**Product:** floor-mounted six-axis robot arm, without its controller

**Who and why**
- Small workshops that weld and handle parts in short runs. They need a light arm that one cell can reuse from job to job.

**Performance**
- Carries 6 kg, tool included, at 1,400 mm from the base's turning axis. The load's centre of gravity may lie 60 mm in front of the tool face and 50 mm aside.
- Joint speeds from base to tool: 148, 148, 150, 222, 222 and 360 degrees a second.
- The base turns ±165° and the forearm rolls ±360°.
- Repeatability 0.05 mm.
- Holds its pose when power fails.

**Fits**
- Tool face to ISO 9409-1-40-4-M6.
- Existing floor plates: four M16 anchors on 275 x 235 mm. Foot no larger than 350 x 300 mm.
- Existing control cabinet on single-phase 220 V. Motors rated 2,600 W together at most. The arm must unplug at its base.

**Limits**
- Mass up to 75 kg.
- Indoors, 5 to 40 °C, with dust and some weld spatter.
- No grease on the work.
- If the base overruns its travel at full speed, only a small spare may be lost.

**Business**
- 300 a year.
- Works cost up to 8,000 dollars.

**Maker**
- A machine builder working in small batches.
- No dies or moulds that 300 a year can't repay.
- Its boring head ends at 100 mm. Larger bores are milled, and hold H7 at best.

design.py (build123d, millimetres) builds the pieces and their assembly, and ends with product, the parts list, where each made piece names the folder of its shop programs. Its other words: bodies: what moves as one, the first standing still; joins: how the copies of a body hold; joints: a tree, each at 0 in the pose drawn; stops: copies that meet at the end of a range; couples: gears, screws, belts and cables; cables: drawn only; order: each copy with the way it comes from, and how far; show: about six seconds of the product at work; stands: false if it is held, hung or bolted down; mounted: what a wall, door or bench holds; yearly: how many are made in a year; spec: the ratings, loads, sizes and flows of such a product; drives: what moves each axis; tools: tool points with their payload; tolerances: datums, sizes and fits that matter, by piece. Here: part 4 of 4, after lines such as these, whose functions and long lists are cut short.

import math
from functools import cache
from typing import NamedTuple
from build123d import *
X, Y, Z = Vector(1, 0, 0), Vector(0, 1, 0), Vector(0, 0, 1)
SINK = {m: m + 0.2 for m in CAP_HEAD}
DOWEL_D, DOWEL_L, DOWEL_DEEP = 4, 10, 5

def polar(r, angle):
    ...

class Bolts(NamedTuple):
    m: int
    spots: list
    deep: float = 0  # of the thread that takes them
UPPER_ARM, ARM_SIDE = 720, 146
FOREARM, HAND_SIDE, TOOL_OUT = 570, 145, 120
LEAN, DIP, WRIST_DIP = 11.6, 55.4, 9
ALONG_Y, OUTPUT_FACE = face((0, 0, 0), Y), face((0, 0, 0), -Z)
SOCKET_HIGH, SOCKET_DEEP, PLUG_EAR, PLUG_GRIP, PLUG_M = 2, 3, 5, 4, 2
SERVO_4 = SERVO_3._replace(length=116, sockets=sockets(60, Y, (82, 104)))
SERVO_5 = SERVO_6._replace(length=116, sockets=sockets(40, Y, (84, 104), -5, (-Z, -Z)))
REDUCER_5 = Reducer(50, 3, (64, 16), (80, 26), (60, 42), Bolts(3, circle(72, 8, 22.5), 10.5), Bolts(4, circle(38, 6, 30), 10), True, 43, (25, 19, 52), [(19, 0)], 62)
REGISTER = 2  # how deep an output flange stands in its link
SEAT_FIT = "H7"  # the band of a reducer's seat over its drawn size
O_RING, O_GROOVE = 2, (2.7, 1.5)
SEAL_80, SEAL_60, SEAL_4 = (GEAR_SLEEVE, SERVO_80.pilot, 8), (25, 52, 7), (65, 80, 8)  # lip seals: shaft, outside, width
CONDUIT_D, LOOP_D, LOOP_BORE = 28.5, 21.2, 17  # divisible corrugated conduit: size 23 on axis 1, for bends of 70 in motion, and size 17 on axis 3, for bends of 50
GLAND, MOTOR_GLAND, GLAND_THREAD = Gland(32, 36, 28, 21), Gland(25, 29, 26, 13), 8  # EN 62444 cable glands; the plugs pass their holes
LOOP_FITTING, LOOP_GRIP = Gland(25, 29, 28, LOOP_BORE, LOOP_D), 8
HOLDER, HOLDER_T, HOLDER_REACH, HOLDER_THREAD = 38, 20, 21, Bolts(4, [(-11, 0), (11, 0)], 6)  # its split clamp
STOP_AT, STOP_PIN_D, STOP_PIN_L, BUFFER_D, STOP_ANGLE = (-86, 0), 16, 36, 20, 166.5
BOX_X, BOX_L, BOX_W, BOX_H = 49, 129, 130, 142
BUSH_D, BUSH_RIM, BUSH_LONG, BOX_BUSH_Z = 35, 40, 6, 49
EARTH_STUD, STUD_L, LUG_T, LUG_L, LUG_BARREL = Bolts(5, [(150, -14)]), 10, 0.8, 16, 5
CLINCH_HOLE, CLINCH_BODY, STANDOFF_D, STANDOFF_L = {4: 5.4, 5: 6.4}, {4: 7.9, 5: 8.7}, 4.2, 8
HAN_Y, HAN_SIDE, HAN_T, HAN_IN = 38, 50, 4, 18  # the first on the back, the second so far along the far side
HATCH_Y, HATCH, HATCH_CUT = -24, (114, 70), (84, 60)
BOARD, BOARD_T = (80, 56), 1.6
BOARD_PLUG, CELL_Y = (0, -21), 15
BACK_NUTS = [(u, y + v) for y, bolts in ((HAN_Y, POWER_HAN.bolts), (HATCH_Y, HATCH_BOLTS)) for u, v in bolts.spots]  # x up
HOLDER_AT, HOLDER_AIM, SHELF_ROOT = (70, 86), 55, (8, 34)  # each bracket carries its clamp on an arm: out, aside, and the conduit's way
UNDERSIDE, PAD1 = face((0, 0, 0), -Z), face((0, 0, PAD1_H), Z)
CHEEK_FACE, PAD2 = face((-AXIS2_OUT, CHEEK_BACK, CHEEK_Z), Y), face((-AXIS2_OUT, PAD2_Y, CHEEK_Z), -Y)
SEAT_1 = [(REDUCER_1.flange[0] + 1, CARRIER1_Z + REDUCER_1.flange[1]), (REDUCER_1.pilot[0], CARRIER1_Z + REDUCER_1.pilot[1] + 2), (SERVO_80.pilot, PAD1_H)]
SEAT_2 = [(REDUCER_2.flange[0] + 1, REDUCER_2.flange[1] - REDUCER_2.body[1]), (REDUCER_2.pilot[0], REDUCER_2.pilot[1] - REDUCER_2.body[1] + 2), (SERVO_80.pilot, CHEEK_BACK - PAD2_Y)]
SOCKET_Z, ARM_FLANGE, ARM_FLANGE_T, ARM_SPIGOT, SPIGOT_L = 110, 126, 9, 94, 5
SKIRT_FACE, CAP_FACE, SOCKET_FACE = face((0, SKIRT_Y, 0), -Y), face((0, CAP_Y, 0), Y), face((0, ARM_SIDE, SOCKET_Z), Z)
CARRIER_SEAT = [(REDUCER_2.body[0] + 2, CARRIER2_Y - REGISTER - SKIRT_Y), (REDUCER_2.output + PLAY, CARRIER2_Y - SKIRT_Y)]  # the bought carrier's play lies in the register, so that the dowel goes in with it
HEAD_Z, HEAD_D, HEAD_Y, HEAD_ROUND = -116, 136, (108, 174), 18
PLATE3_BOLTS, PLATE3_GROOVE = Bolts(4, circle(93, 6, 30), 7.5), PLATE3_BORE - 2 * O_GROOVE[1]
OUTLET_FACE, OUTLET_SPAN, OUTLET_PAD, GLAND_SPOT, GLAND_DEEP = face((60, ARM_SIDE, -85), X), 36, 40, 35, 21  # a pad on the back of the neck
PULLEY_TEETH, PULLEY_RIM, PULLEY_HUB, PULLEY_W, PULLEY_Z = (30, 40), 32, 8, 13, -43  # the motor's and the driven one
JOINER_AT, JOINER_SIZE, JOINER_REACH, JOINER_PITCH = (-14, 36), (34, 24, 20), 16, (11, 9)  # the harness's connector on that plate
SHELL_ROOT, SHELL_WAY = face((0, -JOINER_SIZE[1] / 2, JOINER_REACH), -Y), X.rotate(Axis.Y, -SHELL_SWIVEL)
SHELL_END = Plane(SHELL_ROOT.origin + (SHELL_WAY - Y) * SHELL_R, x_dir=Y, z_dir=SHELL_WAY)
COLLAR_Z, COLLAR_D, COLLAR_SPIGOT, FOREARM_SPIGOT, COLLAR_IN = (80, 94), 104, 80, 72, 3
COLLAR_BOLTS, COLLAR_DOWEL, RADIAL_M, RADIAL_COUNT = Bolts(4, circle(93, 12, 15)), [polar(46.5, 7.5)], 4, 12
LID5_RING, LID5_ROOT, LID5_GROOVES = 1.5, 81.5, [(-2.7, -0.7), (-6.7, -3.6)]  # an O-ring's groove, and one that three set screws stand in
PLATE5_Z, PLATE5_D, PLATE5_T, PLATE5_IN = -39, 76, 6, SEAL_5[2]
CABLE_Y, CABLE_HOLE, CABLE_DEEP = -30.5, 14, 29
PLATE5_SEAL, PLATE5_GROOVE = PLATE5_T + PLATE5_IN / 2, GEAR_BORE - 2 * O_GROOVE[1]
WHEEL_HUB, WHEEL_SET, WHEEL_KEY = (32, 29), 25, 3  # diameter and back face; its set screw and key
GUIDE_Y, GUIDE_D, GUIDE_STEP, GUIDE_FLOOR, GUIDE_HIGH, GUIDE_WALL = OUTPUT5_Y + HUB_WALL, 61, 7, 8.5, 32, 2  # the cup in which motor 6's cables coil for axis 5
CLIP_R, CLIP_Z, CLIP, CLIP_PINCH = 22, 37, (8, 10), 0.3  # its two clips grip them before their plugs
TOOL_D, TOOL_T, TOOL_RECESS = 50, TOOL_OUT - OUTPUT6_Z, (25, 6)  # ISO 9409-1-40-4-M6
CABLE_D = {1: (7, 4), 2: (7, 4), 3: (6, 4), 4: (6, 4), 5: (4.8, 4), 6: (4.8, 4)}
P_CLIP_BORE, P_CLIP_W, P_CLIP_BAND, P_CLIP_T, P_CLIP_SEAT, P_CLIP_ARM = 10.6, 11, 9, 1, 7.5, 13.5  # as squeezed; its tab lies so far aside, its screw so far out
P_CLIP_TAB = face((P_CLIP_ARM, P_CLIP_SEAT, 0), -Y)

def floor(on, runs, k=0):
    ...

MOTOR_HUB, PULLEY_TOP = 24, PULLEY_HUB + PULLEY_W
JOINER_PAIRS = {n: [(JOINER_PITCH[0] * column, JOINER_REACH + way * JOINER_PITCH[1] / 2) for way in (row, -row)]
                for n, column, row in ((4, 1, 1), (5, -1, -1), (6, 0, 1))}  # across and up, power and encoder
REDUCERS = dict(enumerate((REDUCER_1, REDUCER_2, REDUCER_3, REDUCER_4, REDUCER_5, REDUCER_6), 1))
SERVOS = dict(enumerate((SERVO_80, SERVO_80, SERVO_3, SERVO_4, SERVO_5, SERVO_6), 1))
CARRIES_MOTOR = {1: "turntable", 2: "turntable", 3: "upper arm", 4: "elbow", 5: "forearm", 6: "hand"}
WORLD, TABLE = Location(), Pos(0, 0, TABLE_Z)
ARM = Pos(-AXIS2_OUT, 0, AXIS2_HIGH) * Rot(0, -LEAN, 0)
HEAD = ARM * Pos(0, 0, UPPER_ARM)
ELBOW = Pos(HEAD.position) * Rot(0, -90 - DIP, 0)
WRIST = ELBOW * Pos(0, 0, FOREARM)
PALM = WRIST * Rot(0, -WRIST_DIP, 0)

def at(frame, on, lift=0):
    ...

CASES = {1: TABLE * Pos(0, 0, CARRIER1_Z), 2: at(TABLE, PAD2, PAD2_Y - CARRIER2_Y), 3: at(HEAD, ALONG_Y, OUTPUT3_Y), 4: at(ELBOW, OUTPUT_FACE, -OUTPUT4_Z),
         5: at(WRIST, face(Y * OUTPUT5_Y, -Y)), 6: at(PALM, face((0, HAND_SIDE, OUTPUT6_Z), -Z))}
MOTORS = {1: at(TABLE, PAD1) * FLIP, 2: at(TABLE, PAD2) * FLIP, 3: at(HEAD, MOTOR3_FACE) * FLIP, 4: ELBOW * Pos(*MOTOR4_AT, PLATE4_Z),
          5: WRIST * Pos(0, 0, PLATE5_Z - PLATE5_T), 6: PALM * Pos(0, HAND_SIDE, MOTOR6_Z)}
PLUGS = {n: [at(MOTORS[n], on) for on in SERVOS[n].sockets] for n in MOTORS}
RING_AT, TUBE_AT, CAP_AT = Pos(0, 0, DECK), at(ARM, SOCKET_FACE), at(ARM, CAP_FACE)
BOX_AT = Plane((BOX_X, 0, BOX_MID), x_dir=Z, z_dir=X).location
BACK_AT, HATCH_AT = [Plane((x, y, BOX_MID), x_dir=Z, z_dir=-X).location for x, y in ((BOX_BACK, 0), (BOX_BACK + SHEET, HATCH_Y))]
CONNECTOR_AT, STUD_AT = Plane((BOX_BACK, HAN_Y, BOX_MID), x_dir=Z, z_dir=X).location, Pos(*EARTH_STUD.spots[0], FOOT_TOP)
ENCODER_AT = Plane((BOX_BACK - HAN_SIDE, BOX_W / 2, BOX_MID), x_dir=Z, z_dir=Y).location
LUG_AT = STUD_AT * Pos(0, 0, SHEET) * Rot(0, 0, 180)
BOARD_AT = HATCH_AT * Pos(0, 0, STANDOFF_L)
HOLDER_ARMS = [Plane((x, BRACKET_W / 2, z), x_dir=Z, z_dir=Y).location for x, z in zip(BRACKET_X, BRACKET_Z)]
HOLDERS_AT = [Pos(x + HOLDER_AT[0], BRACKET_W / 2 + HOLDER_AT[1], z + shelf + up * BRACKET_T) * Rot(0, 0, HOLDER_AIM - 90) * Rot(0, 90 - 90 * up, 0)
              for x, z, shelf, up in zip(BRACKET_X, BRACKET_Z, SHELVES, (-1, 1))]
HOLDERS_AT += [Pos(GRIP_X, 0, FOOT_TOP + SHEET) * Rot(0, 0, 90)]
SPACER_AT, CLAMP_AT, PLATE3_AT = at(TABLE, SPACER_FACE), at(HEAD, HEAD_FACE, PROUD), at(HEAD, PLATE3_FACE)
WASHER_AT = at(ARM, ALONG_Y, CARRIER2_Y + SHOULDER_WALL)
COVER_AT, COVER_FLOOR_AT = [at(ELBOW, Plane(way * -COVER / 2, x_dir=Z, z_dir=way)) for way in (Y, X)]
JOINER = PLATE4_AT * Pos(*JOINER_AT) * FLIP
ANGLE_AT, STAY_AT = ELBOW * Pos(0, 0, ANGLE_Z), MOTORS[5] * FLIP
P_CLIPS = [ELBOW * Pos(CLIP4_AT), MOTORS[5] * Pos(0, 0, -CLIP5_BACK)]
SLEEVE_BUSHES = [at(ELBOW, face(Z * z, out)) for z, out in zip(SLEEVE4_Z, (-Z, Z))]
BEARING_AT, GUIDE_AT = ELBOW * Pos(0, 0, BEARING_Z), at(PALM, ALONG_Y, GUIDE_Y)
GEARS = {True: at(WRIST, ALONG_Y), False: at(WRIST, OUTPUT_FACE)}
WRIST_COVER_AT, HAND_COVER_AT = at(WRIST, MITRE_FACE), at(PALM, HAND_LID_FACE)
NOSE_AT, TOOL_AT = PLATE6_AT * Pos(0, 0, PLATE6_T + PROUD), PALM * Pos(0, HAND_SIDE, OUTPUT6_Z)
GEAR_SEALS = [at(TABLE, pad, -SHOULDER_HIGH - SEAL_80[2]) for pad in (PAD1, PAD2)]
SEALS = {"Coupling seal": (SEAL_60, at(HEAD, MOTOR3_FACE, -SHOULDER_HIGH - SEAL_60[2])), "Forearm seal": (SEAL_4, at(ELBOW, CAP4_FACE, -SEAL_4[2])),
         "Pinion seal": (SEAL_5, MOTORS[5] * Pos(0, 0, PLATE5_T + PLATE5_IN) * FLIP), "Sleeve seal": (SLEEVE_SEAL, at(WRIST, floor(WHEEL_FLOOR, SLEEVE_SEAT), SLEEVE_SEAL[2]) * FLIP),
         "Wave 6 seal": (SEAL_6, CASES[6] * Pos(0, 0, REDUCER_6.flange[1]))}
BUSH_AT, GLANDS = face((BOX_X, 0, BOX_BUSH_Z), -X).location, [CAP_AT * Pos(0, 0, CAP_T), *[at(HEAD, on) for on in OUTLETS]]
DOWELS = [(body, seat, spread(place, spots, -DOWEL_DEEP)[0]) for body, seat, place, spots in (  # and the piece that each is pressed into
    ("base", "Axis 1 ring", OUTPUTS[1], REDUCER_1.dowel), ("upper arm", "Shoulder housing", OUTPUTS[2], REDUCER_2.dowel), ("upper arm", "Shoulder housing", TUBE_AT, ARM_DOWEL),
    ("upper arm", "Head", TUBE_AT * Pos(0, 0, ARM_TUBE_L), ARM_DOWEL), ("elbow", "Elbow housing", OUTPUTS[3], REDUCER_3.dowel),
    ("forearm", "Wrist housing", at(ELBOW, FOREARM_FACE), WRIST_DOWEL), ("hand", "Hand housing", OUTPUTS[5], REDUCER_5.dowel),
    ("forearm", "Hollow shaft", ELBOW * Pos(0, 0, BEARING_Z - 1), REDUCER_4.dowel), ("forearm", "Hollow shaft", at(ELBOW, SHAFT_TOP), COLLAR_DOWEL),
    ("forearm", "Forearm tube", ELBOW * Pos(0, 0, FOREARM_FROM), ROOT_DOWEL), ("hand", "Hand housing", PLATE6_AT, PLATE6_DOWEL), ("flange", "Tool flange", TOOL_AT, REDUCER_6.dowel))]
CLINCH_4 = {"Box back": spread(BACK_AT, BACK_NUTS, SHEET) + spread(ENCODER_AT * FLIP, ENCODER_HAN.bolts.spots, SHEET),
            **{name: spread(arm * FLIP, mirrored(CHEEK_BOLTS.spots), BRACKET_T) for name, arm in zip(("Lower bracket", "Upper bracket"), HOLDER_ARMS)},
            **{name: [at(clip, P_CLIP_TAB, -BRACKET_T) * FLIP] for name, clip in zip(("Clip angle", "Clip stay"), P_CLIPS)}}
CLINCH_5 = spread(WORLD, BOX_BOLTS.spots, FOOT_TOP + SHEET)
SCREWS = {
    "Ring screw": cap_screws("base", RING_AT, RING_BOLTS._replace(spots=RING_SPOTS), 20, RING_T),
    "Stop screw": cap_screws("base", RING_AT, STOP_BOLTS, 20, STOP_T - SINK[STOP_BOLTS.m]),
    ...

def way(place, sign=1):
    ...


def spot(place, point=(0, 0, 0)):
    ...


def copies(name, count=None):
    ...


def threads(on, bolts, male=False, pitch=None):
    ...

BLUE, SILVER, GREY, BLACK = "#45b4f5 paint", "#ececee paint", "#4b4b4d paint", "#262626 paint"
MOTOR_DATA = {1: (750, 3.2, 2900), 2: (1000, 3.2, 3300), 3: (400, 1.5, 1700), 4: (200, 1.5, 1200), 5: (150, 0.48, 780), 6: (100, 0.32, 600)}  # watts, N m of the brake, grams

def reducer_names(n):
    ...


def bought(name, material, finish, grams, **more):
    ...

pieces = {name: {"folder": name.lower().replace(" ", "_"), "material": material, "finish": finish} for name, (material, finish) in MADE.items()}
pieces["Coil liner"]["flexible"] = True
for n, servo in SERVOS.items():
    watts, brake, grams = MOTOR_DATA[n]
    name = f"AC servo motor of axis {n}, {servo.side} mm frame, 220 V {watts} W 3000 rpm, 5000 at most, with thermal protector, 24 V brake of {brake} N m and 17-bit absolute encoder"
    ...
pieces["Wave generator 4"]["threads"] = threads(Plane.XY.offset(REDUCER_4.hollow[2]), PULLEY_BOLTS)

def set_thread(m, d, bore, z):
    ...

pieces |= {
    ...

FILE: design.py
    **{name: bought(text, "PA6", "black plastic", grams, threads=threads(Plane.XY, Bolts(gland.m, [(0, 0)], GLAND_THREAD), True)) for name, gland, text, grams in (
        ("Cable gland", GLAND, "cable gland M32 x 1.5 with slit insert for 8 cables of 4 to 6 mm", 28), ("Motor 3 gland", MOTOR_GLAND, "divisible cable gland M25 x 1.5 for 2 cables of 4 to 6 mm", 18),
        ("Conduit fitting", LOOP_FITTING, "divisible conduit gland M25 x 1.5 with strain relief, for conduit size 17", 16))},
    "Cable clip": bought("rubber-lined cable clip DIN 3016, 10 x 9, for M4", "steel", "black rubber", 4),
    "Sleeve bush": bought("slit flanged nylon bush 14 x 16 x 10", "PA6", "white plastic", 0.7),
    "Earth lug": bought("ring terminal M5 for 2.5 mm2, serrated", "copper", "zinc steel", 2),
    "Earth stud": {"bought": f"STUD M{EARTH_STUD.m}x{STUD_L}"},
    "Earth nut": {"bought": f"ISO4032 M{EARTH_STUD.m}"},
    "Cable holder": bought("hinged conduit clamp, size 23, with two M4 inserts", "PA6", "black plastic", 18, threads=threads(OUTPUT_FACE, HOLDER_THREAD)),
    "Cable bush": bought("slit snap-in grommet 35 x 28.5 for 1.5 mm sheet", "rubber EPDM", "black rubber", 4),
    "Driven pulley": bought("timing pulley HTD 3M, 40 teeth, without flanges, for a hollow shaft of 30 with 6 x M3", "aluminium", "aluminium", 20),
    "Motor pulley": bought("timing pulley HTD 3M, 30 teeth, keyed bore 14", "aluminium", "aluminium", 22, threads=set_thread(4, MOTOR_HUB, SERVO_4.shaft, PULLEY_HUB / 2)),
    "Toothed belt": bought("timing belt HTD 195-3M-9", "rubber CR", "black rubber", 5),
    "Mitre wheel": bought("hardened mitre gear, module 1.25, 30 teeth, keyed bore 25", "steel", "steel", 45, threads=set_thread(3, WHEEL_HUB[0], REDUCER_5.hollow[0], WHEEL_SET)),
    "Mitre pinion": bought("hardened mitre gear, module 1.25, 30 teeth, keyed bore 8, ground hub", "steel", "steel", 60),
    "Wheel shim": bought("shim ring, bore 19, 0.3 to 0.7 thick", "steel", "steel", 0.8),
    "Pinion shim": bought("notched shim ring, bore 8, 0.3 to 0.7 thick", "steel", "steel", 0.4),
    "Bearing shim": bought("ground shim ring, bore 60, 0.3 to 0.7 thick in steps of 0.01", "steel", "steel", 1.7),
    **{f"Bearing {ring} ring": bought("crossed roller bearing RB 6013, 60 x 90 x 13", "steel", "steel", grams) for ring, grams in (("outer", 190), ("inner", 110))},
    **{name: bought("lip seal {} x {} x {}".format(*size), "rubber NBR", "black rubber", size[1] * size[2] / 35) for name, (size, *place) in {"Gear seal": [SEAL_80], **SEALS}.items()},
    **{f"Reducer {n} O-ring": {"bought": f"ORING {r.o_ring}x{O_RING}", "material": "rubber NBR"} for n, r in REDUCERS.items() if r.o_ring},
    **{f"{name} O-ring": {"bought": f"ORING {bore:g}x{cord}", "material": "rubber NBR"}
       for name, bore, cord in (("Plate 3", PLATE3_GROOVE, O_RING), ("Plate 5", PLATE5_GROOVE, O_RING), ("Wrist cover", LID5_ROOT, LID5_RING))},
    "Plug seal": bought("sealing ring DIN 7603, 6 x 10 x 1", "copper", "copper", 0.4),
    "Toothed washer": bought("toothed lock washer DIN 6798 A 4.3", "steel", "blackened steel", 0.1),
    "Hard washer": bought("washer ISO 7092, size 8, 300 HV", "steel", "blackened steel", 1.5),
    "Stop buffer": bought("polyurethane buffer sleeve 16 x 20 x 21, 90 Shore A", "TPU", "black rubber", 3),
    "Dowel": {"bought": f"ISO2338 {DOWEL_D}x{DOWEL_L}"},
    "Clinch nut M4": {"bought": "CLINCH M4"},
    "Clinch nut M5": {"bought": "CLINCH M5"},
    "Standoff": {"bought": f"STANDOFF M3x{STANDOFF_L}"},
    **{name: {"bought": f"{s.standard} M{s.m}x{s.length}", "finish": "blackened steel"} for name, s in SCREWS.items()},
}
for finish, names in ((SILVER, ("Arm root screw", "Arm top screw", "Wrist screw")), (BLUE, ("Grease plug", "Head grease plug", "Case 3 screw", "Bearing cap screw")),
                      ("zinc steel", ("Flange screw", "Radial screw", "Plate 6 screw"))):
    for name in names:
        pieces[name]["finish"] = finish  # painted heads are touched up after fitting


def ones(*names):
    return [name if name.rpartition("-")[2].isdigit() else f"{name}-1" for name in names]


def plugs(n):
    return [f"Power plug-{n}" if n <= 4 else f"Small power plug-{n - 4}", f"Encoder plug-{n}"]


def washers_of(name):
    """The copies that lie under one set of screws."""
    washer = SCREWS[name].washer
    sets = [other for other, s in SCREWS.items() if washer and s.washer == washer for place in s.places]
    return [f"{washer}-{k + 1}" for k, other in enumerate(sets) if other == name]


NUTS_4 = iter(copies("Clinch nut M4", sum(map(len, CLINCH_4.values()))))
NUTS = {**{sheet: [next(NUTS_4) for place in places] for sheet, places in CLINCH_4.items()}, "Connection box": copies("Clinch nut M5", len(CLINCH_5))}
bodies = {
    "base": ones("Pedestal", "Axis 1 ring", "Carrier 1"),
    "turntable": ones("Turntable", "Pin ring 1", "Pin ring 2", "Motor 1 stator", "Motor 2 stator", "Gear seal-1", "Gear seal-2",
                      "Reducer 1 O-ring", "Reducer 2 O-ring", "Bracket spacer", "Upper bracket", *NUTS["Upper bracket"], "Upper holder arm", "Cable holder-2"),
    "upper arm": ones("Shoulder housing", "Shoulder cap", "Upper arm tube", "Head", "Reducer ring", "Carrier 2", "Circular spline 3", "Motor 3 stator",
                      "Pressure ring", "Motor plate 3", "Plate 3 O-ring", "Coupling seal", "Reducer 3 O-ring", "Cable gland", "Motor 3 gland", "Conduit fitting"),
    "elbow": ones("Elbow housing", "Elbow cover", "Cover floor", "Flexspline 3", "Circular spline 4", "Motor 4 stator", "Belt guard", "Motor plate 4", *copies("Motor post", 3),
                  "Toothed belt", "Bearing outer ring", "Bearing cap", "Forearm seal", "Elbow connector", "Bay shield", "Clip angle", *NUTS["Clip angle"], "Cable clip-1"),
    "forearm": ones("Forearm tube", "Forearm flange", "Hollow shaft", "Bearing inner ring", "Bearing clamp", "Flexspline 4", "Cable sleeve 4", "Wrist housing", "Wrist cover", "Wrist cover O-ring",
                    "Circular spline 5", "Reducer 5 O-ring", "Sleeve seal", "Motor plate 5", "Plate 5 O-ring", "Pinion seal", "Motor 5 stator", "Bearing shim", *copies("Sleeve bush", 2),
                    "Coil liner", "Clip stay", *NUTS["Clip stay"], "Cable clip-2"),
    "hand": ones("Hand housing", "Hand cover", "Flexspline 5", "Cable sleeve 5", "Cable guide", "Motor plate 6", "Wave 6 seal", "Motor 6 stator", "Circular spline 6", "Reducer 6 O-ring", "Wrist nose"),
    "flange": ones("Tool flange", "Flexspline 6"),
    "rotor 1": ones("Motor 1 rotor", "Input gear 1"),
    "rotor 2": ones("Motor 2 rotor", "Input gear 2"),
    "rotor 3": ones("Motor 3 rotor", "Input coupling", "Wave generator 3"),
    "rotor 4": ones("Motor 4 rotor", "Motor pulley"),
    "wave 4": ones("Wave generator 4", "Driven pulley"),
    "rotor 5": ones("Motor 5 rotor", "Mitre pinion", "Pinion shim"),
    "wave 5": ones("Wave generator 5", "Mitre wheel", "Wheel shim"),
    "rotor 6": ones("Motor 6 rotor", "Wave generator 6"),
}
for name, s in SCREWS.items():
    bodies[s.body] += copies(name) + washers_of(name)
for n, body in CARRIES_MOTOR.items():
    bodies[body] += plugs(n)
for name, (body, seat, place) in zip(copies("Dowel", len(DOWELS)), DOWELS):
    bodies[body].append(name)

# Ranges are counted from an upright upper arm with the forearm square to it and the tool in line.
# The controller's safety-rated soft limits end them, and keep the hand off pedestal, shoulder and upper arm; axis 1 has its stop 1.5 degrees further on.
LINKS = ["base", "turntable", "upper arm", "elbow", "forearm", "hand", "flange"]
RANGES = {1: (-165, 165), 2: (-135, 75), 3: (-80, 175), 4: (-360, 360), 5: (-115, 115), 6: (-450, 450)}
POSE = {1: 0, 2: -LEAN, 3: LEAN - DIP, 4: 0, 5: -WRIST_DIP, 6: 0}
AXES = {n: way(CASES[n], 1 if n in (1, 3) else -1) for n in CASES}
RATIOS = {1: -121, 2: 153, 3: -120, 4: -80, 5: -80, 6: -50}
# Each rating is the lesser of the reducer's own and of the motor's torque times the ratio, at an efficiency of 0.8 (cycloidal) or 0.7 to 0.75 (strain wave), rounded down.
# The stretched arm with its load asks 290 N m of axis 2, three quarters of its rating; its brake holds 490. At full speed motor 2 turns 3,800 rpm.
RATINGS = {1: (167, 412, 148), 2: (385, 900, 148), 3: (114, 340, 150), 4: (34, 74, 222), 5: (17, 43, 222), 6: (7, 23, 360)}  # N m rated and peak, degrees a second
INPUTS = {n: f"wave {n}" if REDUCERS[n].hollow else f"rotor {n}" for n in CASES}


def hinge(name, on, moves, place, axis, **more):
    return {"name": name, "type": "hinge", "on": on, "moves": moves, "at": spot(place), "axis": axis, **more}


joints = [hinge(f"axis {n}", LINKS[n - 1], LINKS[n], CASES[n], AXES[n], range=[round(end - POSE[n], 1) for end in RANGES[n]]) for n in CASES]
joints += [hinge(INPUTS[n], CARRIES_MOTOR[n], INPUTS[n], CASES[n], AXES[n]) for n in CASES]
joints += [hinge(f"rotor {n}", CARRIES_MOTOR[n], f"rotor {n}", MOTORS[n], way(MOTORS[n])) for n in (4, 5)]
couples = [{"follows": INPUTS[n], "drive": f"axis {n}", "ratio": RATIOS[n], "between": ones(*reducer_names(n)[:0:-1]), "unit": True} for n in CASES]  # discs, cranks and teeth are left off
couples += [{"follows": "rotor 4", "drive": "wave 4", "between": ones("Motor pulley", "Driven pulley"), "belt": "Toothed belt-1"},
            {"follows": "rotor 5", "drive": "wave 5", "ratio": 1, "between": ones("Mitre pinion", "Mitre wheel")}]
PRESSED = [*zip(copies("Dowel", len(DOWELS)), [seat for body, seat, place in DOWELS]), *[(name, sheet) for sheet, names in NUTS.items() for name in names],
           *[(name, "Battery hatch") for name in copies("Standoff", 4)], ("Earth stud", "Connection box"), ("Stop pin", "Stop block"), ("Stop buffer", "Stop pin"),
           ("Gear seal-1", "Turntable"), ("Gear seal-2", "Turntable"), *zip(SEALS, ("Motor plate 3", "Bearing cap", "Motor plate 5", "Wrist housing", "Motor plate 6")),
           ("Cable sleeve 4", "Flexspline 4"), ("Cable sleeve 5", "Flexspline 5"), *[(name, "Cable sleeve 4") for name in copies("Sleeve bush", 2)]]
WELDED = [("Cover floor", "Elbow cover"), ("Box back", "Connection box")]  # TIG corner seams, dressed flush
SNAPPED = [("Cable bush", "Connection box"), ("Coil liner", "Forearm tube")]
joins = [[*ones(*pair), how] for how, pairs in (("press", PRESSED), ("weld", WELDED), ("snap", SNAPPED)) for pair in pairs]


def reducer_seat(on, runs):
    """The fit of that step of a bore which centres a cycloidal reducer."""
    return {"at": spot(floor(on, runs, 1).location, (runs[1][0] / 2, 0, REGISTER / 2)), "size": SEAT_FIT}


tolerances = {"Turntable": {"features": [reducer_seat(UNDERSIDE, SEAT_1), reducer_seat(CHEEK_FACE, SEAT_2)]},
              "Shoulder housing": {"features": [reducer_seat(SKIRT_FACE, CARRIER_SEAT)]}}


def put(names, place=WORLD, travel=0, sign=1):
    """A step: the copies come in along the z axis of a place."""
    names = [name if name[0] == "@" else ones(name)[0] for name in ([names] if isinstance(names, str) else names)]
    return [{"put": names, **({"from": way(place, sign), "travel": travel} if travel else {})}]


def through_hatch(name, place, lift):
    """A step: in through the hatch's opening, over its place, and down."""
    return [{"put": ones(name), "path": [[0, 0, lift], [0, HATCH_Y - place.position.Y, 0], [BOX_L, 0, 0]]}]


def drive(*sets):
    """Steps that drive each set of screws home over their washers, those of one direction together."""
    batches = {}
    for name in sets:
        for kind, names in enumerate((washers_of(name), copies(name))):
            for copy, place in zip(names, SCREWS[name].places):
                batches.setdefault((name, kind, *way(place)), []).append(copy)
    return [{"put": batch, "from": list(key[2:]), "travel": SCREWS[key[0]].length + 8} for key, batch in batches.items()]


def drive_beside(name, tube, sunk=0):
    """The screws of a tube's flange come in from the side, under its bulge."""
    s, into = SCREWS[name], tube.inverse()
    outs = [Vector(spot(tube, [*spot(into * place)[:2], 0])) - tube.position for place in s.places]
    return [{"put": [copy], "path": [[round(v, 3) for v in move] for move in (place.z_axis.direction * (s.length + sunk + 2), out)]} for copy, place, out in zip(copies(name), s.places, outs)]


def group(name, *parts):
    return [{"group": name, "steps": [step for part in parts for step in part]}]


def motor(n):
    return [f"Motor {n} stator", f"Motor {n} rotor"]


def plug(n):
    return put(plugs(n), PLUGS[n][0], 25) + drive(f"Plug {n} screw")


def pin(k, sign=1, travel=15):
    return put(f"Dowel-{k}", DOWELS[k - 1][2], travel, sign)


def bracket(name, k, place):
    """Steps that fit a cable bracket with its nuts, its arm and its clamp."""
    nuts = group(f"{name} bracket", put(f"{name} bracket"), put(NUTS[f"{name} bracket"], HOLDER_ARMS[k], 5, -1))
    return (nuts + put(f"@{name} bracket", place, 30) + drive(f"{name} bracket screw") + put(f"{name} holder arm", HOLDER_ARMS[k], 15) + drive(f"{name} holder arm screw")
            + put(f"Cable holder-{k + 1}", HOLDERS_AT[k], 15) + drive(f"{name} holder screw"))


def cable_clip(name, end, k, place, sign):
    """Steps that fit the carrier of a cable clip with its nut, and the clip."""
    tab = at(P_CLIPS[k], P_CLIP_TAB)
    return (group(name, put(name), put(NUTS[name], tab, 5, -1)) + put(f"@{name}", place, 30, sign) + drive(f"{name} screw")
            + put(f"Cable clip-{k + 1}", place, 20) + drive(f"{end} clip screw"))


order = [step for part in [
    put("Pedestal"), put("Axis 1 ring", WORLD, 30), drive("Ring screw"), pin(1),
    group("stop", put("Stop block"), put("Stop pin", WORLD, 20), put("Stop buffer", WORLD, 20)), put("@stop", WORLD, 30), drive("Stop screw"),
    group("back", put("Box back"), put(NUTS["Box back"][:len(BACK_NUTS)], BACK_AT, 5), put(NUTS["Box back"][len(BACK_NUTS):], ENCODER_AT, 5, -1)),
    group("box", put("Connection box"), put(NUTS["Connection box"], WORLD, 5), put("Earth stud", WORLD, 15, -1), put("@back", CONNECTOR_AT, 140), put("Cable bush", BUSH_AT, 12)),
    put("@box", BOX_AT, 140), drive("Box screw"), through_hatch("Cable holder-3", HOLDERS_AT[2], 35), drive("Grip screw"),
    put("Base connector", CONNECTOR_AT, 30), drive("Connector screw"), put("Encoder connector", ENCODER_AT, 30), drive("Encoder connector screw"),
    through_hatch("Earth lug", LUG_AT, 35), through_hatch("Earth nut", LUG_AT, 35),
    group("hatch", put("Battery hatch"), put(copies("Standoff", 4), HATCH_AT, 12, -1), put("Battery board", BOARD_AT, 20), drive("Board screw")),
    put("@hatch", CONNECTOR_AT, 40), drive("Hatch screw"), bracket("Lower", 0, WORLD),
    group("reducer 1", put(reducer_names(1)[:2]), put("Reducer 1 O-ring", CASES[1], 25), drive("Carrier 1 plug")),
    group("turntable", put("Turntable"), put("@reducer 1", CASES[1], 40, -1), drive("Case 1 screw", "Grease plug")),
    put("@turntable", WORLD, 40), drive("Carrier 1 screw"), put("Bracket spacer", SPACER_AT, 30), drive("Spacer screw"), bracket("Upper", 1, SPACER_AT),
    group("reducer 2", put(reducer_names(2)[:2]), put("Reducer 2 O-ring", CASES[2], 25), drive("Carrier 2 plug")), put("@reducer 2", CASES[2], 40, -1), drive("Case 2 screw"),
    *[part for n in (1, 2) for part in (put(f"Gear seal-{n}", GEAR_SEALS[n - 1], 20), group(f"motor {n}", put(motor(n)), put(f"Input gear {n}", MOTORS[n], 45), drive(f"Gear {n} screw")),
                                        put(f"@motor {n}", MOTORS[n], 100, -1), drive(f"Motor {n} screw"), plug(n))],
    group("shoulder", put("Shoulder housing"), pin(2, travel=40), pin(3)), put("@shoulder", CASES[2], 40, -1),
    put("Pressure ring", WASHER_AT, 100), drive("Carrier 2 screw"),
    put("Shoulder cap", CAP_AT, 20), drive("Cap screw"), put("Cable gland-1", CAP_AT, 12),
    put("Upper arm tube", ARM, 30), drive_beside("Arm root screw", TUBE_AT),
    group("head", put("Head"), pin(4, -1), put(["Motor 3 gland", "Conduit fitting"], GLANDS[1], 15)), put("@head", ARM, 30), drive_beside("Arm top screw", TUBE_AT),
    group("reducer 3", put(reducer_names(3)[:2]), put("Reducer 3 O-ring", CASES[3], 15)), put("@reducer 3", CASES[3], 40, -1), put("Reducer ring", CLAMP_AT, 50), drive("Case 3 screw", "Head grease plug"),
    group("motor 3", put("Motor plate 3"), put("Coupling seal", PLATE3_AT, 20, -1), put("Plate 3 O-ring", PLATE3_AT, 10, -1), put(motor(3), MOTORS[3], 45, -1), drive("Motor 3 screw"),
          put("Input coupling", CASES[3], 40, -1), put("Wave generator 3", CASES[3], 30, -1), drive("Wave 3 screw")),
    put("@motor 3", PLATE3_AT, 80), drive("Plate 3 screw"), plug(3),
    group("elbow", put("Elbow housing"), pin(5)), put("@elbow", CASES[3], 30, -1), drive("Output 3 screw"),
    # Reducer 4 has no output bearing, so its flexspline is fitted by itself: it takes the sleeve on a tube anvil inside its cup, and is then greased and slid over the wave generator
    group("flexspline 4", put("Flexspline 4"), put("Cable sleeve 4", ELBOW, 100), *[put(f"Sleeve bush-{k + 1}", place, 15) for k, place in enumerate(SLEEVE_BUSHES)]),
    group("reducer 4", put(["Circular spline 4", "Wave generator 4"]), put("@flexspline 4", ELBOW, 100)),
    put("@reducer 4", CASES[4], 80), drive("Case 4 screw"),
    put("Bearing clamp", ELBOW, 30), put(["Bearing outer ring", "Bearing inner ring"], ELBOW, 30),
    group("bearing cap", put("Bearing cap"), put("Forearm seal", ELBOW, 15)), put("@bearing cap", ELBOW, 15), drive("Bearing cap screw"),
    group("shaft", put("Hollow shaft"), put("Bearing shim", ELBOW, 20, -1), pin(8, -1), pin(9)), put("@shaft", ELBOW, 40), drive("Output 4 screw"),
    put("Belt guard", ELBOW, 45, -1), put("Driven pulley", ELBOW, 35, -1), drive("Driven pulley screw"),
    group("motor 4", put("Motor plate 4"), put(motor(4), ELBOW, 40, -1), drive("Motor 4 screw"), put("Motor pulley", ELBOW, 35), drive("Motor pulley screw"), plug(4),
          put("Elbow connector", JOINER, 15), put("Bay shield", at(ELBOW, Plane.YZ), 45), drive("Elbow connector screw"), cable_clip("Clip angle", "Elbow", 0, ANGLE_AT, -1),
          [{"put": ["Toothed belt-1"], "in_place": "wound"}]),  # the belt hangs on the motor's pulley, and slides onto the other
    put(copies("Motor post", 3), ELBOW, 20, -1), put("@motor 4", ELBOW, 50, -1), drive("Post screw"),
    group("tube", put("Forearm tube"), put("Coil liner", ELBOW, 350), pin(10, -1), put("Forearm flange", ELBOW, 25, -1), drive("Tube root screw", "Radial screw")),
    put("@tube", ELBOW, 30), drive_beside("Flange screw", ELBOW, SINK[COLLAR_BOLTS.m]),
    group("reducer 5", put(reducer_names(5)), put("Cable sleeve 5", GEARS[True], 80), put("Reducer 5 O-ring", CASES[5], 55), put("Wheel shim", CASES[5], 30),
          put("Mitre wheel", CASES[5], 40), drive("Wheel screw")),
    group("motor 5", put("Motor plate 5"), put("Pinion seal", WRIST, 15), put("Plate 5 O-ring", WRIST, 10), put(motor(5), WRIST, 35, -1), drive("Motor 5 screw"),
          put("Pinion shim", WRIST, 30), put("Mitre pinion", WRIST, 30), drive("Pinion screw"), plug(5), cable_clip("Clip stay", "Wrist", 1, STAY_AT, 1)),
    group("wrist", put("Wrist housing"), pin(6, -1), put("Sleeve seal", GEARS[True], 55), put("@reducer 5", GEARS[True], 70), drive("Case 5 screw"),
          put("@motor 5", WRIST, 70, -1), drive("Plate 5 screw", "Wrist grease plug")),
    put("@wrist", WRIST, 170), drive_beside("Wrist screw", ELBOW),
    group("hand", put("Hand housing"), pin(7, travel=25), pin(11)), put("@hand", GEARS[True], 30), drive("Output 5 screw"),
    [{"put": ["Cable guide-1"], "path": [[round(v * far, 3) for v in way(place)] for place, far in ((GUIDE_AT, HAND_SIDE - GUIDE_Y - 19), (PALM, 110))]}], drive("Guide screw"),
    group("reducer 6", put(reducer_names(6)[:2]), put("Reducer 6 O-ring", CASES[6], 10)), group("tool flange", put("Tool flange"), pin(12, -1)),
    group("drive 6", put("Motor plate 6"), put("Wave 6 seal", PALM, 20), put(motor(6), PALM, 35, -1), drive("Motor 6 screw"), put("Wave generator 6", PALM, 30), drive("Wave 6 screw"),
          put("@reducer 6", PALM, 30), put("Wrist nose", PALM, 35), drive("Nose screw"), put("@tool flange", PALM, 15), drive("Tool flange screw")),
    put("@drive 6", PALM, 110), drive("Plate 6 screw"), plug(6), put("Hand cover", HAND_COVER_AT, 15), drive("Hand cover screw"),  # motor 6's sockets face this cover
    group("wrist cover", put("Wrist cover"), put("Wrist cover O-ring", WRIST_COVER_AT, 10, -1)), put("@wrist cover", WRIST_COVER_AT, 15), drive("Wrist cover screw"),
    group("cover", put("Elbow cover"), put("Cover floor", COVER_FLOOR_AT, 140, -1)), put("@cover", ELBOW, 230, -1), drive("Cover screw"),
] for step in part]

# The harness is made and tested on the bench, of jacketed robot cables. Clamps, bush and inserts are split, and the plugs pass every closed way one after the other
# For axis 1 it lies in a conduit, clamped on both brackets, whose free loop of 900 hangs behind the pedestal. At either stop, 820 of it reach round the ring
BACKUP_D, EARTH_D, BEND_R = 5.5, 3.5, 16
LAY = {1: ((-7.5, 2.5), (-1, -9.5)), 2: ((2.5, 7.5), (-9, -3)), 3: ((-4.5, -5.5), (3, -7.5)), 4: ((5.5, -3), (6.5, 3.5)), 5: ((-2.5, -0.5), (0.5, -4)), 6: ((2, 1.5), (-2, 4))}  # in the bundle
LOWER, UPPER, GRIP = [Vector(spot(place, (0, 0, HOLDER_REACH))) for place in HOLDERS_AT]
AIM, LAID_R, LOOP_OUT, LOOP_SAG, LOOP_R = Vector(polar(1, HOLDER_AIM)), 50, 400, 104, 84
IN_CONDUIT = [*[("base", WORLD, point, -X) for point in (GRIP + X * HOLDER_T / 2, GRIP - X * HOLDER_T / 2, (BOX_X, 0, BOX_BUSH_Z))],
              *[("base", WORLD, (BOX_X - LAID_R, 0, z), Z) for z in (BOX_BUSH_Z + LAID_R, 185)],
              *[("base", WORLD, point, (0.9, 0.4, 0.3)) for point in ((34, 20, 238), (96, 47, 258))], ("base", WORLD, LOWER - AIM * (LAID_R + HOLDER_T / 2) - Z * LAID_R, Z),
              *[("base", WORLD, LOWER + AIM * out - Z * sag, AIM) for out, sag in ((-HOLDER_T / 2, 0), (HOLDER_T / 2, 0), (LOOP_OUT - LOOP_R, LOOP_SAG))],
              ("turntable", WORLD, (LOWER + UPPER - Z * LOOP_SAG) / 2 + AIM * LOOP_OUT, Z),
              *[("turntable", WORLD, UPPER + AIM * out, -AIM) for out in (LOOP_OUT - LOOP_R, HOLDER_T / 2, -HOLDER_T)]]
IN_BOX = [("base", WORLD, (135, 14, 74), (0, -0.5, -1))]  # the encoder cables come down to the others
FORK = [("turntable", WORLD, (144, 77, 432), (-1, 0, 0.25))]
TO_HEAD = [("turntable", WORLD, (100, 100, 450), (-0.75, 0.65, 0.2)), ("turntable", WORLD, (12, 215, 465), (-0.6, 0.9, 0.1)),
           ("upper arm", GLANDS[0], (34, 18, GLAND.high + 36), (-1, -0.55, 0)), ("upper arm", GLANDS[0], (0, 0, GLAND.high), -Z), ("upper arm", GLANDS[0], (0, 0, -GLAND_THREAD - 2), -Z),
           ("upper arm", ARM, (0, ARM_SIDE + 8, 42), Z), ("upper arm", ARM, (0, ARM_SIDE, SOCKET_Z + 30), Z), ("upper arm", HEAD, (0, ARM_SIDE, HEAD_Z - 20), Z)]
# For axis 3 six cables lie in a conduit with a free loop of 550 behind the head. It leaves the elbow along the cover, in the middle of the gap to the upper arm, and stays above its least bend over the whole range
IN_LOOP = [*[("upper arm", GLANDS[2], Z * (LOOP_FITTING.high - deep), Z) for deep in (LOOP_GRIP, 0)], ("upper arm", HEAD, (230, 160, 2), (0.35, -0.12, 0.93)),
           ("upper arm", HEAD, (180, 117, 151), (-0.86, -0.36, 0.35)), *[("elbow", at(JOINER, SHELL_END), Z * out, -Z) for out in (LOOP_GRIP, 0)]]
TO_ELBOW = [("upper arm", GLANDS[2], -Z * GLAND_DEEP, Z), *IN_LOOP, ("elbow", JOINER, SHELL_ROOT.origin, Y)]
BRANCHES = {1: [("turntable", WORLD, (90, 52, 470), (-0.7, -0.6, 0.8))],
            2: [("turntable", WORLD, (98, 40, 462), (-0.4, -0.9, 0.5)), ("turntable", WORLD, (66, -36, 502), (-0.6, -0.7, 0.35)), ("turntable", WORLD, (-16, -66, 526), (-1, -0.2, 0.1))],
            3: [*[("upper arm", GLANDS[1], Z * z, Z) for z in (-GLAND_DEEP, MOTOR_GLAND.high)], ("upper arm", HEAD, (118, 148, -58), (0, 0.7, 0.8)), ("upper arm", HEAD, (72, 220, -28), (-0.9, 1, 0.5))]}
MIDDLES = {3: (-1.2, -6.4), 4: (2, 0), 5: (2, 0), 6: (2, 0)}  # of the two bundles that leave the head
TO_MOTOR_4 = [((8, 3.5, -93), (0.55, 0, -0.83)), ((16, 6, -76), (0.85, 0, -0.5))]
STRANDS, STRAND_R, STRAND_TURN = {5: (180, 270), 6: (0, 90)}, (2.9, 3.3), 225  # where the four cables lie in the elbow's clip, and how much further round in the wrist's
COIL_R, COIL_Z, COIL_LEAD, COIL_TURNS = 28, 178, 22, 5  # axis 4 winds them a turn each way, from 23 to 35 in radius; they also let the wrist be drawn off
COIL_END_R, COIL_END = 23, 18  # the first and the last quarter turn lead in to the axis
CUP_TURNS, CUP_Z, TWIN = 1.5, 17, 2.4  # with their way in, two turns lie in the cup; axis 5 winds them by a third of a turn each way, from 19 to 26 in radius
INTO_CUP = [((-4.4, 0.8, -8), Z), ((-2, -9, 9), (1, -1.6, 1)), ((25, -4, CUP_Z), (0.3, 1, 0))]


def coil(body, frame, r, z, lead, start, quarters):
    return [(body, frame, (*polar(r, start + 90 * k), z + lead * k / 4), (*polar(2 * math.pi * r, start + 90 * k + 90), lead)) for k in range(quarters + 1)]


def in_liner(start):
    quarters = 4 * COIL_TURNS - 2
    first, last = [("forearm", ELBOW * Rot(0, 0, start), (COIL_END_R, 0, z), (out, 1, 1)) for z, out in ((COIL_Z - COIL_END, 0.4), (COIL_Z + COIL_LEAD * quarters / 4 + COIL_END, -0.4))]
    return [first, *coil("forearm", ELBOW, COIL_R, COIL_Z, COIL_LEAD, start + 90, quarters), last]


def past_elbow(n, k):
    """The way of one cable from the elbow connector; k is 0 for power and 1 for the encoder."""
    u, v = JOINER_PAIRS[n][k]
    points, side = [("elbow", JOINER, (u, JOINER_SIZE[1] / 2 + 1, v), Y)], 1 - 2 * k
    if n == 4:
        points += [("elbow", ELBOW, *TO_MOTOR_4[k])]
    else:
        strand, later = [Vector(polar(STRAND_R[k], STRANDS[n][k] + turn)) for turn in (0, STRAND_TURN)]
        points += [*[("elbow", P_CLIPS[0], strand + Z * end * P_CLIP_W / 4, Z) for end in (-1, 1)], *[("elbow", ELBOW, strand + Z * z, Z) for z in (0, COLLAR_Z[1])],
                   *in_liner(STRANDS[n][k] + 120), *[("forearm", P_CLIPS[1], later + Z * end * P_CLIP_W / 2, Z) for end in (-1, 1)]]
    if n == 5:
        points += [("forearm", PLUGS[n][k], (SERVO_5.length + SERVO_5.sockets[k].origin.Z, -PLUG_EAR / 2, SERVO_5.plugs[k].high / 2), -X)]
    if n == 6:
        cup = GUIDE_AT * Rot(0, 0, 180 * k)
        points += [*[("forearm", WRIST, (-side * TWIN, CABLE_Y, z), Z) for z in (PLATE5_Z - SERVO_5.length, -BEND_R)], ("forearm", WRIST, (-side * TWIN, CABLE_Y + BEND_R, 0), Y),
                   *[("hand", cup, *point) for point in INTO_CUP], *coil("hand", cup, CLIP_R, CUP_Z, (CLIP_Z - CUP_Z) / CUP_TURNS, 90, round(4 * CUP_TURNS) - 1),
                   ("hand", cup, (0, -CLIP_R, CLIP_Z), X), ("hand", PALM, (side * 30, HAND_SIDE, (11, -21)[k]), (0, 1, 0.4 * (k - 1)))]
    return points


def station(body, frame, point, heading, aside=Vector()):
    return [body, [round(v, 2) for v in Vector(spot(frame, point)) + aside], [round(v, 3) for v in (Vector(spot(frame, Vector(heading) * 100)) - frame.position).normalized()]]


def cable(d, points, finish="black rubber"):
    return {"d": d, "finish": finish, "through": points}


def in_trunk(n, k):
    """From its connector on the box, keeping its place in the bundle, as far as this cable follows it."""
    lay, across, trunk = Vector(LAY[n][k]), Z, IN_BOX * k + IN_CONDUIT + FORK + TO_HEAD * (n >= 3)
    points = [station("base", (CONNECTOR_AT, ENCODER_AT)[k], (1.5 * lay.X - 18 * (1 - k), 1.2 * lay.Y, -HAN_IN), -Z)]
    for count, (body, frame, point, heading) in enumerate(trunk + BRANCHES.get(n, TO_ELBOW)):
        u, v = tuple(lay - Vector(MIDDLES.get(n, (0, 0))) * (count >= len(trunk)))[:2]
        along, before = Vector(station(body, frame, point, heading)[2]), Vector(points[-1][2])
        if along.dot(before) > -0.99:
            across -= (along + before) * (across.dot(along) / (1 + along.dot(before)))
        points.append(station(body, frame, point, heading, across * u + along.cross(across) * v))
    return points


def runs(n, k):
    plug = SERVOS[n].plugs[k]
    end = [station(CARRIES_MOTOR[n], PLUGS[n][k], (plug.long / 2, -PLUG_EAR / 2, plug.high / 2), -X)]
    return [in_trunk(n, k) + end] if n <= 3 else [in_trunk(n, k), [station(*p) for p in past_elbow(n, k)] + end]


cables = [cable(d, points) for n in SERVOS for k, d in enumerate(CABLE_D[n]) for points in runs(n, k)]
cables += [*[cable(d, [station(*p) for p in points], "black plastic") for d, points in ((CONDUIT_D, IN_CONDUIT), (LOOP_D, IN_LOOP))],
           cable(BACKUP_D, [station("base", BOARD_AT, (*BOARD_PLUG, BOARD_T + 1), Z), station("base", BOARD_AT, (16, -8, 50), (0.5, 0.4, 1)),  # slack, to lift the hatch off
                            station("base", BOARD_AT, (34, 26, 66), (0, 1, 0)), station("base", ENCODER_AT, (20, 0, -HAN_IN), Z)], "grey rubber"),
           cable(EARTH_D, [station("base", LUG_AT, (0, -LUG_L, LUG_BARREL / 2), -Y), station("base", WORLD, (142, 30, 40), (0, 0.6, 1)), station("base", CONNECTOR_AT, (-38, 0, -HAN_IN), Z)], "green plastic")]

product = {
    "name": "Six-axis arm, 6 kg at 1400 mm",
    "yearly": 300,
    "pieces": pieces,
    "bodies": bodies,
    "joins": joins,
    "tolerances": tolerances,
    "joints": joints,
    "stops": [{"joint": "axis 1", "at": side * STOP_ANGLE, "between": ones("Turntable", "Stop buffer")} for side in (-1, 1)],
    "couples": couples,
    "drives": [{"joint": f"axis {n}", "by": ones(*motor(n)), "rated": rated, "peak": peak, "speed": speed, "brake": True} for n, (rated, peak, speed) in RATINGS.items()],
    "tools": [{"on": "Tool flange-1", "at": spot(TOOL_AT, (0, 0, TOOL_T)), "payload_kg": 6}],
    # Rails. All come from the controller cabinet, which fuses them, but the last: power and brakes through the base connector (36 of 40 contacts), encoders through their own (42 of 50)
    #   motor power  3 x 220 V and earth from servo drivers 1 to 6; rated / peak 4.8 / 14.4, 5.3 / 15.9, 2.8 / 8.4, 1.6 / 4.8, 1.2 / 4.5 and 1 / 3 A
    #   brakes       24 V from brake relays 1 to 6; 0.5, 0.5, 0.35, 0.35, 0.25 and 0.25 A
    #   encoders     5 V 0.1 A and an RS-485 pair from each driver; they also report the motors' thermal protectors and a low cell
    #   back-up      3.6 V 0.3 mA from the lithium cell on the battery board, by the grey cable (six pairs of 0.14 mm2) to the encoder connector's back-up contacts
    # Motor n has two cables, those of 4 to 6 by way of the elbow connector. Its power cable takes the phases, earth and the brake's pair: 0.75 mm2 in 1 and 2, 0.5 in 3 and 4, 0.25 in 5 and 6.
    # Its encoder cable takes supply, data and back-up in three twisted pairs under a screen, which has a contact in every plug and is earthed at the driver.
    # Earth: a 2.5 mm2 lead from the base connector to the stud bonds box and pedestal; each link is bonded by the bare seat of its motor; elbow cover and brackets by toothed washers on masked seats.
    # The stop buttons on cabinet and pendant make a category 1 stop: the drives halt the arm, the brakes close, and two channels cut the torque. The arm works behind a guard; it has no fan and no other sensor.
    "cables": cables,
    "order": order,
    "show": [{"move": {"axis 1": 40, "axis 2": -30, "axis 3": 22, "axis 5": -17}, "seconds": 1.3},
             {"move": {"axis 2": 0, "axis 3": 35, "axis 5": -60}, "seconds": 1},
             {"move": {"axis 1": -35, "axis 2": -25, "axis 3": 55, "axis 4": 90, "axis 5": 60, "axis 6": 180}, "seconds": 1.8},
             {"move": {"axis 2": -55, "axis 3": 134, "axis 4": -30, "axis 5": -70, "axis 6": -120}, "seconds": 1.6},
             {"move": {f"axis {n}": 0 for n in CASES}, "seconds": 1.8}],
    "spec": {"grams": 60000, "volts": 220, "watts": sum(data[0] for data in MOTOR_DATA.values()), "mates": [["Tool flange-1", "PCD 40"]]},
    "stands": False,
    "mounted": ["Pedestal-1"],  # by four M16 anchors, which belong to the site
}
